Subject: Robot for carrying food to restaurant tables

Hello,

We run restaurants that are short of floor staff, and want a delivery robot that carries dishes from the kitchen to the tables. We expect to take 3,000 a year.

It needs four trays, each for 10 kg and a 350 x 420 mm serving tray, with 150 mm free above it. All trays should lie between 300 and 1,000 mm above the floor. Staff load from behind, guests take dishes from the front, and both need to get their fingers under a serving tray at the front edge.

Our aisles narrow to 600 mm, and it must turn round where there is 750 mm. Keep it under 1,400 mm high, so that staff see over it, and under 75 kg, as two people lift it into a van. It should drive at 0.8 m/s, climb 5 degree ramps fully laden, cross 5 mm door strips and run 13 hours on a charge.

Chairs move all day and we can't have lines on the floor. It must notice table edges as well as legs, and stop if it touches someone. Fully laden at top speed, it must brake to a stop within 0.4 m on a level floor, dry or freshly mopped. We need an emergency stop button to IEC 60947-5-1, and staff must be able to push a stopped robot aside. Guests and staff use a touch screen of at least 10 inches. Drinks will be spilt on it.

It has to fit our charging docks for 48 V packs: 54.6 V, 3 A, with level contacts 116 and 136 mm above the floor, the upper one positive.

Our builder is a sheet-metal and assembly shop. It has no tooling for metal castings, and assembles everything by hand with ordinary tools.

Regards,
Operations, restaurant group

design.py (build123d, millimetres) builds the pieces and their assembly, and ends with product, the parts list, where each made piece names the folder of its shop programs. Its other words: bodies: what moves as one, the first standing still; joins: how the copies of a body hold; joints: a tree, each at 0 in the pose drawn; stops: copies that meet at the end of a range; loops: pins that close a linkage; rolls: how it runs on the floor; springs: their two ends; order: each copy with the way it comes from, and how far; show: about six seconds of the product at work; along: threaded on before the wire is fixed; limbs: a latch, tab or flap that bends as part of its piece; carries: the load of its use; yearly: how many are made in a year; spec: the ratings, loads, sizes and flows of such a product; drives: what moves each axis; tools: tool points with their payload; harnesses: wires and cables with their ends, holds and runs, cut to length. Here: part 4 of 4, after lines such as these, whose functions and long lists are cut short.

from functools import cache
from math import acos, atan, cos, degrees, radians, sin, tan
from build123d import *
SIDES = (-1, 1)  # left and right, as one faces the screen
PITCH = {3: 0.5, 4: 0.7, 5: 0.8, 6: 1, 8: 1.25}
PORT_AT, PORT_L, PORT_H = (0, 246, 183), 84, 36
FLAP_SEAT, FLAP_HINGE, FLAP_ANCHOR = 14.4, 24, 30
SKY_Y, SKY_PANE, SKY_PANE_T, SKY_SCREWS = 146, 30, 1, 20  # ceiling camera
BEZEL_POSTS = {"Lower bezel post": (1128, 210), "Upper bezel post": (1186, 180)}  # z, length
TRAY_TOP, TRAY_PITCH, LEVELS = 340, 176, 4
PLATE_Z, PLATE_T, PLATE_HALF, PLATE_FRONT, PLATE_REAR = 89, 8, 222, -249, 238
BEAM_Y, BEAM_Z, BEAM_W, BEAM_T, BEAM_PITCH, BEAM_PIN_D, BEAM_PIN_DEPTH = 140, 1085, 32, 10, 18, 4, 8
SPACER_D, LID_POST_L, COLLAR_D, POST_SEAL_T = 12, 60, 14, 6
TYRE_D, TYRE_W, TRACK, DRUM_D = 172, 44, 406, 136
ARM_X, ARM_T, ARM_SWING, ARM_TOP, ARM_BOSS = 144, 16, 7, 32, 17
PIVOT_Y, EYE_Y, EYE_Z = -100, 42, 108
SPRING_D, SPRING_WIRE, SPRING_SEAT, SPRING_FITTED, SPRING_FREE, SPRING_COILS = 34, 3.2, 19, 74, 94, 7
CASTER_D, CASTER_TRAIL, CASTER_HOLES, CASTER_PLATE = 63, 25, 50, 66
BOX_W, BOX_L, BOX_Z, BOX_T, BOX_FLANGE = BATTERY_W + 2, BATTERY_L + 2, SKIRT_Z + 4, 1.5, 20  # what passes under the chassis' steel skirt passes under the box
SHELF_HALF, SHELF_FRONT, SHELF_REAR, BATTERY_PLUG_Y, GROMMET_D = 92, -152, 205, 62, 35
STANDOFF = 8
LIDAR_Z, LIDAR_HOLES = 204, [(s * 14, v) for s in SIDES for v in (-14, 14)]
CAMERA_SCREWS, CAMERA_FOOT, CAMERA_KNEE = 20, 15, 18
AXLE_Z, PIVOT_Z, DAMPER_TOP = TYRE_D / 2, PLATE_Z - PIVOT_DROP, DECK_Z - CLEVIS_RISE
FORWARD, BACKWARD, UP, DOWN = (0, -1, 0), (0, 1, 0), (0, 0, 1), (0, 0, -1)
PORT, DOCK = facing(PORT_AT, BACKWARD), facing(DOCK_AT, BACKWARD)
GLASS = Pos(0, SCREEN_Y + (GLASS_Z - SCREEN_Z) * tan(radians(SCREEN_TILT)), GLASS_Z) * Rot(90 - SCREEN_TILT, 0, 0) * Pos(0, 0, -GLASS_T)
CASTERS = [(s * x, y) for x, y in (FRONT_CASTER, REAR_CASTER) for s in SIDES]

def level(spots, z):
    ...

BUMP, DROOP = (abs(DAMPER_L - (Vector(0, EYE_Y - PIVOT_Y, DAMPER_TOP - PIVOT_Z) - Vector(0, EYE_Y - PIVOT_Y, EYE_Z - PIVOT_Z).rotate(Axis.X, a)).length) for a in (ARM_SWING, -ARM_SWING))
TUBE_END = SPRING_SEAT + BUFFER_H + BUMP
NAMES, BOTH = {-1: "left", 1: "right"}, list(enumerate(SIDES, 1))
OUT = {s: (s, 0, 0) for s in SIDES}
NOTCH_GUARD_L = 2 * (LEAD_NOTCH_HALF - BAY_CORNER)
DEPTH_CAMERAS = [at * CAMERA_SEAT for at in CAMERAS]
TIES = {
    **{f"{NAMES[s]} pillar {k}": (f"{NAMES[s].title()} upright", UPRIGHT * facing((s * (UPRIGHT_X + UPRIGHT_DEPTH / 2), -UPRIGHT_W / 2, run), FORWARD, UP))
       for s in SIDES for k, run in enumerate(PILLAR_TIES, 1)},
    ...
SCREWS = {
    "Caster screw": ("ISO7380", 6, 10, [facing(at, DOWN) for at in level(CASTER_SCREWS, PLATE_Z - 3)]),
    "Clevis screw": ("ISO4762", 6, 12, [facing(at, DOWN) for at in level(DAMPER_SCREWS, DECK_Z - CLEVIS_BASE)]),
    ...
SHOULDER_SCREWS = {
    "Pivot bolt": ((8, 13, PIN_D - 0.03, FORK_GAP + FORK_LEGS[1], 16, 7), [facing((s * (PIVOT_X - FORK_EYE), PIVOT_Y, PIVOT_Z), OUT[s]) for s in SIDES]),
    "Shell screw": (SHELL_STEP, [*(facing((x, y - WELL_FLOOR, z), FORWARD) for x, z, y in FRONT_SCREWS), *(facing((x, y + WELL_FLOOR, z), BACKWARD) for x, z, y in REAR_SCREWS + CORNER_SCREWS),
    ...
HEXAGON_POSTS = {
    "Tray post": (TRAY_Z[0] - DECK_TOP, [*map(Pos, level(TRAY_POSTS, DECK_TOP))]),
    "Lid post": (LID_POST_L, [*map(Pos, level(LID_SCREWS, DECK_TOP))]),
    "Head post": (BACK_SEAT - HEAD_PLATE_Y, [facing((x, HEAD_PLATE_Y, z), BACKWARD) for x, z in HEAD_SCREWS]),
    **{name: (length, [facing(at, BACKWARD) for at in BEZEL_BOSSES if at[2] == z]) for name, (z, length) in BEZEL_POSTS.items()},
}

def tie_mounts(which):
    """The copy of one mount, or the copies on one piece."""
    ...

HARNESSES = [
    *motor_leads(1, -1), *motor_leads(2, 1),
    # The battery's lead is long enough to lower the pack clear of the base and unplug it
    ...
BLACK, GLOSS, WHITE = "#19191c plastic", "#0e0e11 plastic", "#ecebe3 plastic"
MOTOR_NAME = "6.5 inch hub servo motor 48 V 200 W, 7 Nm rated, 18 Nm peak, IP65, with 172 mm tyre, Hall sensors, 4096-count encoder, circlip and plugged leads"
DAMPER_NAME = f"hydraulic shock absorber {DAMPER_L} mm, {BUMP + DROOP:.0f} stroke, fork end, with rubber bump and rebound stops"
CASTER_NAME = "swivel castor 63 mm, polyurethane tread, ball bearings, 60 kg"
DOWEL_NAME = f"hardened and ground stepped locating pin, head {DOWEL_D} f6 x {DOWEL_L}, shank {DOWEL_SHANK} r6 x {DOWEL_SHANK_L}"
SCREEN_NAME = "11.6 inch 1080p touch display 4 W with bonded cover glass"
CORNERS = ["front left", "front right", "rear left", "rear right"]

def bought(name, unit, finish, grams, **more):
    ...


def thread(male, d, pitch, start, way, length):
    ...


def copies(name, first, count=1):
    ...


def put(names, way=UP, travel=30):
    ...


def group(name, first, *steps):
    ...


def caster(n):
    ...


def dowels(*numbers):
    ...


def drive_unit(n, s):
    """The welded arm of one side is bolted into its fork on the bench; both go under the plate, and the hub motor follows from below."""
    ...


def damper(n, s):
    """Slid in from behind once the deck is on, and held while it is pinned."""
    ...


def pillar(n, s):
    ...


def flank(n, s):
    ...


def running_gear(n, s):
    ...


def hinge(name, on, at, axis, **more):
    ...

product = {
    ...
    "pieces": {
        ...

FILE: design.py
        **bought("Rebound buffer", DAMPER_NAME, "black rubber", 1.2, material="rubber NBR"),
        **bought("Preload collar", "slotted ring nut M26x1.5", "aluminium", 11, threads=[thread(False, 26, 1.5, (0, 0, 0), UP, 7)]),
        **bought("Stator", MOTOR_NAME, "steel", 1400),
        **bought("Axle clip", MOTOR_NAME, "blackened steel", 0.8),
        **bought("Hub", MOTOR_NAME, "aluminium", 1100),
        **bought("Tyre", MOTOR_NAME, "dark grey rubber", 430, material="rubber"),
        **bought("Lidar seal", "V-ring V-55A", "black rubber", 4, material="rubber NBR"),
        **bought("Battery grommet", f"open rubber grommet {GROMMET_D} x {BOX_T}", "black rubber", 2.5, material="rubber"),
        **bought("Caster plate", CASTER_NAME, "zinc steel", 160),
        **bought("Caster fork", CASTER_NAME, "zinc steel", 170),
        **bought("Caster wheel", CASTER_NAME, "grey plastic", 110),
        **bought("Battery", "lithium-ion battery pack 13S 48 V 17.5 Ah with BMS protection, 20 A fuse and thermistor", "#1f5fbf plastic", 4600),
        **bought("Motor driver", "two-channel hub servo driver 24-60 V, 2 x 15 A peak, CAN, 12 V logic supply, stop input, dynamic braking", "dark grey paint", 430),
        **bought("Computer", "fanless Linux navigation computer 12 V 12 W with audio amplifier", "aluminium", 480),
        **bought("Interface computer", "Android single-board computer 12 V 6 W with Wi-Fi and heat sink", "green plastic", 95),
        **bought("Lidar", "2D lidar 20 m, 270 degrees, USB 5 V 3 W", GLOSS, 220, threads=[thread(False, 3, 0.5, at, UP, 8) for at in level(LIDAR_HOLES, 0)]),
        **bought("Depth camera", "stereo depth camera 110 x 80 degrees, USB 5 V 2 W", "dark grey paint", 45, threads=[thread(False, 3, 0.5, (s * CAMERA_SCREWS / 2, 0, 0), FORWARD, 8) for s in SIDES]),
        **bought("Ceiling camera", "infrared camera 120 degrees, USB 5 V 1 W", "black plastic", 25, threads=[thread(False, 3, 0.5, (s * SKY_SCREWS / 2, 0, 0), UP, 8) for s in SIDES]),
        **bought("Cover glass", SCREEN_NAME, "clear", 230, material="glass"),
        **bought("Display", SCREEN_NAME, "#0b1140 plastic", 290),
        **bought("Antenna", "self-adhesive Wi-Fi antenna 2.4 GHz with U.FL lead", "black plastic", 2),
        **bought("Speaker", "loudspeaker 40 mm 4 ohm 3 W", "black plastic", 35),
        **bought("Bumper switch", "self-adhesive ribbon safety switch 12 x 5.5, 24 V, with 8k2 end resistor and lead", "yellow rubber", 45, material="rubber"),
        **bought("Stop button", "emergency stop switch 22 mm, latching, 2 NC, 60 V 2 A", "#c8161d plastic", 35, threads=[thread(True, 22, 1, (0, 0, 0), DOWN, 14)]),
        **bought("Power button", "latching push switch 16 mm, 60 V 3 A", "stainless steel", 15, threads=[thread(True, 16, 1, (0, 0, 0), DOWN, 12)]),
        **bought("Charge socket", "GX16 panel socket, 2 poles, 7 A", "nickel", 12, threads=[thread(True, 16, 1, (0, 0, 0), DOWN, 10)]),
        **bought("Service socket", "USB-C panel coupler M12", "black plastic", 5, threads=[thread(True, 12, 1, (0, 0, 0), DOWN, 20)]),
        **bought("Stop nut", "panel nut M22x1", "black plastic", 1, threads=[thread(False, 22, 1, (0, 0, 0), DOWN, 3)]),
        **bought("Panel nut", "panel nut M16x1", "nickel", 3, threads=[thread(False, 16, 1, (0, 0, 0), DOWN, 3)]),
        **bought("Service nut", "panel nut M12x1", "nickel", 2, threads=[thread(False, 12, 1, (0, 0, 0), DOWN, 3)]),
        **{name: {"bought": f"hexagon spacer M4x{length:g}, male-female", "finish": "zinc steel", "grams": round(0.43 * length),
                  "threads": [thread(True, 4, PITCH[4], (0, 0, 0), DOWN, 6), thread(False, 4, PITCH[4], (0, 0, length), DOWN, 10)]} for name, (length, _) in HEXAGON_POSTS.items()},
        **bought("Spacer", "knurled steel compression limiter 7.4 x 12 x 3", "zinc steel", 1.7),
        **bought("Contact sleeve", "brass spacer sleeve 3.2 x 4.5 x 3", "nickel", 0.2),
        **bought("Dowel", f"{DOWEL_NAME}, round", "steel", 3.6),
        **bought("Diamond dowel", f"{DOWEL_NAME}, diamond", "steel", 2.7),
        **bought("Beam pin", f"slotted spring pin ISO 8752 {BEAM_PIN_D} x 14", "blackened steel", 0.8),
        **bought("Edge guard", "self-gripping rubber edge trim for 6 mm plate, 32 long", "black rubber", 1.5, material="rubber"),

        **bought("Notch guard", f"self-adhesive rubber edge trim for {PLATE_T} mm plate, {NOTCH_GUARD_L} long", "black rubber", 0.9, material="rubber"),
        **bought("Tie mount", "self-adhesive cable tie mount 12.5 x 12.5", "white plastic", 0.4, material="PA6"),
        "Standoff": {"bought": f"STANDOFF M3x{STANDOFF}"},
        "E clip": {"bought": "DIN6799 8"},
        "Clinch nut": {"bought": "CLINCH M4"},
        "Bezel insert": {"bought": "INSERT M4x8"},
        "Post seal": {"bought": f"ORING {COLLAR_D}x{POST_SEAL_T}"},
        **{name: {"bought": f"{kind} {'' if kind == 'TAPPING' else 'M'}{d}x{length}", "finish": "blackened steel"} for name, (kind, d, length, _) in SCREWS.items() if name != "Post screw"},
        **bought("Post screw", "flanged button head screw M8x20", "blackened steel", 13, threads=[thread(True, 8, PITCH[8], (0, 0, 0), DOWN, 20)]),
        **{name: {"bought": f"shoulder screw M{d}, shoulder {shoulder_d:.0f} x {shoulder_l}", "finish": "blackened steel", "threads": [thread(True, d, PITCH[d], (0, 0, -shoulder_l), DOWN, thread_l)]}
           for name, ((d, thread_l, shoulder_d, shoulder_l, _, _), _) in SHOULDER_SCREWS.items()},
    },
    "bodies": {
        "chassis": ["Bottom plate-1"],
        **running_gear(1, -1),
        **running_gear(2, 1),
        **{f"{corner} swivel": [f"Caster fork-{n}"] for n, corner in enumerate(CORNERS, 1)},
        **{f"{corner} caster": [f"Caster wheel-{n}"] for n, corner in enumerate(CORNERS, 1)},
    },
    "joins": [
        *([f"{name}-{n}", f"Swing arm-{n}", "weld"] for n in (1, 2) for name in ("Pivot tube", "Axle pad")),  # MAG fillets, in a jig
        *([copy, "Bottom plate-1", "weld"] for copy in copies("Bumper rail", 1, 2)),  # MAG along both sides, in a jig; the outer seam is ground flush
        *([f"Axle cap-{n}", f"Stator-{n}", "clamp"] for n in (1, 2)),
        *([f"Bush-{n}", f"Pivot tube-{(n + 1) // 2}", "press"] for n in range(1, 5)),
        *([copy, f"{NAMES[s].title()} inner cover-1", "press"] for n, s in BOTH for copy in copies("Spacer", 6 * n - 5, 6)),
        *([copy, "Bezel-1", "press"] for copy in copies("Bezel insert", 1, 4)),
        *([copy, "Head beam-1", "press"] for copy in copies("Beam pin", 1, 2)),
        ["Lidar seal-1", "Lidar-1", "press"], ["Battery grommet-1", "Battery lid-1", "snap"],
        # Standoffs and clinch nuts hold by the sheet that flows into their undercut, not by interference
        *([copy, "Lidar stand-1", "press"] for copy in copies("Clinch nut", 1, 2)),
        *([copy, "Battery lid-1", "press"] for copy in copies("Standoff", 1, 12)),
        *([copy, "Head plate-1", "press"] for copy in copies("Standoff", 13, 4)),
        *([copy, host, "press"] for n, host in enumerate(copies("Pivot fork", 1, 2) + 4 * ["Deck-1"], 1) for copy in dowels(n)),
        *([f"Tie mount-{n}", f"{host}-1", "glue"] for n, (host, _) in enumerate(TIES.values(), 1)),
        *([f"{a}-{n}", f"{b}-1", "glue"] for n in (1, 2) for a, b in (("Camera window", "Front shell"), ("Lamp diffuser", "Rear shell"), ("Battery pad", "Battery"))),
        *([f"Camera gasket-{n}", f"Camera window-{n}", "glue"] for n in (1, 2)),
        *([copy, "Bottom plate-1", "glue"] for copy in copies("Notch guard", 1, 2)),
        *([copy, "Deck-1", "clamp"] for copy in copies("Edge guard", 1, 2)),
        ["Speaker-1", "Left side cover-1", "glue"], ["Speaker-2", "Right side cover-1", "glue"],
        ["Bumper strip-1", "Front shell-1", "glue"], ["Bumper switch-1", "Front shell-1", "glue"], ["Port flap-1", "Rear shell-1", "snap"],
        ["Cover glass-1", "Bezel-1", "glue"], ["Ceiling window-1", "Head shell-1", "glue"], ["Antenna-1", "Head shell-1", "glue"],
        *([f"Tray pad-{n}", f"Tray-{n}", "rests"] for n in range(1, LEVELS + 1)),
    ],
    "joints": [
        *(joint for s, side in NAMES.items() for joint in (
            hinge(f"{side} arm", "chassis", (s * ARM_X, PIVOT_Y, PIVOT_Z), OUT[1], range=[-ARM_SWING, ARM_SWING]),  # over sills and into dips
            hinge(f"{side} wheel", f"{side} arm", (s * TRACK / 2, 0, AXLE_Z), OUT[1]),
            hinge(f"{side} damper", "chassis", (s * ARM_X, EYE_Y, DAMPER_TOP), OUT[1]),
            {"name": f"{side} damper stroke", "type": "slide", "on": f"{side} damper", "moves": f"{side} damper rod", "at": (s * ARM_X, EYE_Y, EYE_Z + TUBE_END), "axis": UP, "range": [-DROOP, BUMP]})),
        *(joint for corner, (x, y) in zip(CORNERS, CASTERS) for joint in (
            hinge(f"{corner} swivel", "chassis", (x, y, PLATE_Z - 12), UP),
            hinge(f"{corner} caster", f"{corner} swivel", (x, y + CASTER_TRAIL, CASTER_D / 2), OUT[1]))),
    ],
    # The flap bends over its whole strap
    "limbs": [{"name": "port flap", "of": "Port flap-1", "box": [(-PORT_L, -PORT_H, -5), (PORT_L, FLAP_HINGE, 3)], "at": (PORT * Pos(0, FLAP_HINGE, FLAP_SEAT + 2)).position, "axis": OUT[1], "range": [0, 110]}],
    "loops": [{"between": [f"{side} damper rod", f"{side} arm"], "at": (s * ARM_X, EYE_Y, EYE_Z), "axis": OUT[1]} for s, side in NAMES.items()],
    "stops": [{"joint": f"{NAMES[s]} arm", "at": angle, "between": [f"{name}-{n}", f"Damper tube-{n}"]} for n, s in BOTH for angle, name in ((ARM_SWING, "Damper buffer"), (-ARM_SWING, "Rebound buffer"))],
    "springs": [{"copy": f"Spring-{n}", "from": [f"{NAMES[s]} damper rod", (s * ARM_X, EYE_Y, EYE_Z + SPRING_SEAT)], "to": [f"{NAMES[s]} damper", (s * ARM_X, EYE_Y, EYE_Z + SPRING_SEAT + SPRING_FITTED)]} for n, s in BOTH],
    "drives": [{"joint": f"{NAMES[s]} wheel", "by": [f"Stator-{n}", f"Hub-{n}"], "rated": 7, "peak": 18, "speed": 533, "brake": False} for n, s in BOTH],
    "rolls": {"along": FORWARD, "wheels": [*([f"{NAMES[s]} wheel", f"Tyre-{n}"] for n, s in BOTH), *([f"{corner} caster", f"Caster wheel-{n}"] for n, corner in enumerate(CORNERS, 1))]},
    "tools": [{"on": f"Tray-{k + 1}", "at": (0, 0, TRAY_TOP + k * TRAY_PITCH), "payload_kg": 10} for k in range(LEVELS)],
    "carries": [{"on": [copy], "newtons": 100} for copy in copies("Tray", 1, LEVELS)],
    "harnesses": HARNESSES,
    "order": [
        {"put": ["Bottom plate-1"]},
        put(copies("Bumper rail", 1, 2), DOWN),
        *(step for n in range(1, 5) for step in caster(n)),
        put(tie_mounts("Bottom plate")), *(put(f"Notch guard-{n}", OUT[s]) for n, s in BOTH),
        *drive_unit(1, -1), *drive_unit(2, 1),
        put(copies("Wheel arch", 1, 2), UP, 90), put(copies("Arch screw", 1, 4)),
        put(copies("Post", 1, 4)), put(copies("Post screw", 1, 4), DOWN),
        group("shelf", "Battery lid-1", put(copies("Standoff", 1, 12), DOWN), put("Battery grommet-1"), put(["Power board-1", "Motion board-1", *tie_mounts("Battery lid")]), put(copies("Board screw", 1, 12))),
        put("@shelf", UP, 60), put("Motor driver-1"), put("Lead bridge-1"), put(copies("Shelf screw", 1, 4) + copies("Driver screw", 1, 4)),
        group("pack", "Battery box-1", put("Battery-1", UP, 90), put(copies("Battery pad", 1, 2))), put("@pack", DOWN, 90), put(copies("Box screw", 1, 4), DOWN),
        group("lidar", "Lidar stand-1", put(copies("Clinch nut", 1, 2)), put("Lidar-1"), put(copies("Sensor screw", 1, 4), DOWN)), put("@lidar"), put(copies("Stand screw", 1, 2), DOWN),
        *(step for n, s in BOTH for step in (
            group(f"{NAMES[s]} camera", f"Camera bracket-{n}", put(f"Depth camera-{n}"), put(copies("Sensor screw", 2 * n + 3, 2), Plane(DEPTH_CAMERAS[n - 1]).y_dir)),
            put(f"@{NAMES[s]} camera"))),
        put(copies("Unit screw", 1, 4), UP, 180),
        group("deck", "Deck-1", put(dowels(3, 4)), *(put(dowels(4 + n), OUT[s]) for n, s in BOTH), put(copies("Pillar foot", 1, 2)), put(copies("Foot screw", 1, 4), DOWN),
              put([*copies("Clevis", 1, 2), "Computer-1", *copies("Edge guard", 1, 2), *tie_mounts("Deck")], DOWN), put(copies("Clevis screw", 1, 4) + copies("Unit screw", 5, 4), DOWN)),
        put("@deck", UP, 80), put(copies("Post screw", 5, 4) + copies("Tray post", 1, 4) + copies("Lid post", 1, 4)),
        *damper(1, -1), *damper(2, 1),
        group("front", "Front shell-1", put(copies("Camera window", 1, 2), FORWARD, 50), put(copies("Camera gasket", 1, 2), BACKWARD), put("Bumper switch-1", FORWARD, 70), put("Bumper strip-1", FORWARD, 80)),
        {"put": ["@front"], "path": [(0, 0, 60), (0, -200, 0)]}, put(copies("Shell screw", 1, 4), FORWARD),
        put("Lidar seal-1", UP, 60),
        group("top", "Top shell-1", put("Mouth roof-1", DOWN), put(copies("Roof screw", 1, 4), DOWN), put(copies("Post seal", 1, 4))),
        put("@top", UP, 80), put(copies("Shell screw", 21, 4)),
        *pillar(1, -1),
        group("head plate", "Head plate-1", put(copies("Standoff", 13, 4), BACKWARD), put(["Interface computer-1", *tie_mounts("Head plate")], FORWARD), put(copies("Board screw", 13, 4), FORWARD),
              put("Ceiling camera-1"), put(copies("Sensor screw", 9, 2), DOWN), put(copies("Head post", 1, 4), BACKWARD)),
        group("beam", "Head beam-1", *(put(f"Beam pin-{n}", OUT[s]) for n, s in BOTH)),
        group("head", "Head shell-1", put("Ceiling window-1"), put("Stop button-1", BACKWARD, 60), put(["Stop nut-1", "Antenna-1"], FORWARD, 250), put("@beam", OUT[1], 440),
              put("@head plate", FORWARD, 200), put(copies("Head plate screw", 1, 3), FORWARD, 150), put(copies("Head screw", 1, 4), BACKWARD)),
        put("@head", OUT[1], 80), put(copies("Beam screw", 1, 2), OUT[-1]),
        *pillar(2, 1), put(copies("Beam screw", 3, 2), OUT[1]),
        group("face", "Bezel-1", put(copies("Bezel insert", 1, 4), BACKWARD), put(["Cover glass-1", "Display-1"], Plane(GLASS).z_dir), put([copy for name in BEZEL_POSTS for copy in copies(name, 1, 2)], BACKWARD)),
        put("@face", FORWARD, 260), put(copies("Bezel screw", 1, 4), BACKWARD),
        group("rear", "Rear shell-1", put([*copies("Lamp diffuser", 1, 2), *copies("Dock contact", 1, 2), "Charge socket-1", "Service socket-1", "Power button-1"], BACKWARD, 50),
              put([*copies("Lamp board", 1, 2), *copies("Contact sleeve", 1, 4), *copies("Panel nut", 1, 2), "Service nut-1"], FORWARD), put(copies("Lamp screw", 1, 4) + copies("Contact screw", 1, 4), FORWARD), put("Port flap-1", BACKWARD)),
        put("@rear", BACKWARD, 200), put(copies("Shell screw", 5, 8), BACKWARD, 40),
        *flank(1, -1), *flank(2, 1),
        *(step for n in range(1, LEVELS + 1) for step in (
            {"put": [f"Tray-{n}"], "path": [(0, 0, 10), (0, -500, 0)]}, put(copies("Tray screw", 4 * n - 3, 4)), {"put": [f"Tray pad-{n}"], "path": [(0, 0, 30), (0, -500, 0)]})),
    ],
    "show": [
        {"move": {"roll": 1100}, "seconds": 2.5},
        {"light": True, "seconds": 0.6},
        {"move": {"roll": 1020, **{f"{corner} swivel": 180 for corner in CORNERS}}, "seconds": 0.6},
        {"move": {"roll": 0}, "seconds": 2.3},
        {"move": {"port flap": 100}, "seconds": 0.6},
    ],
    "spec": {"size": [500, 527, 1266], "grams": 64000, "volts": 48, "watts": 50, "run_hours": 13},
}
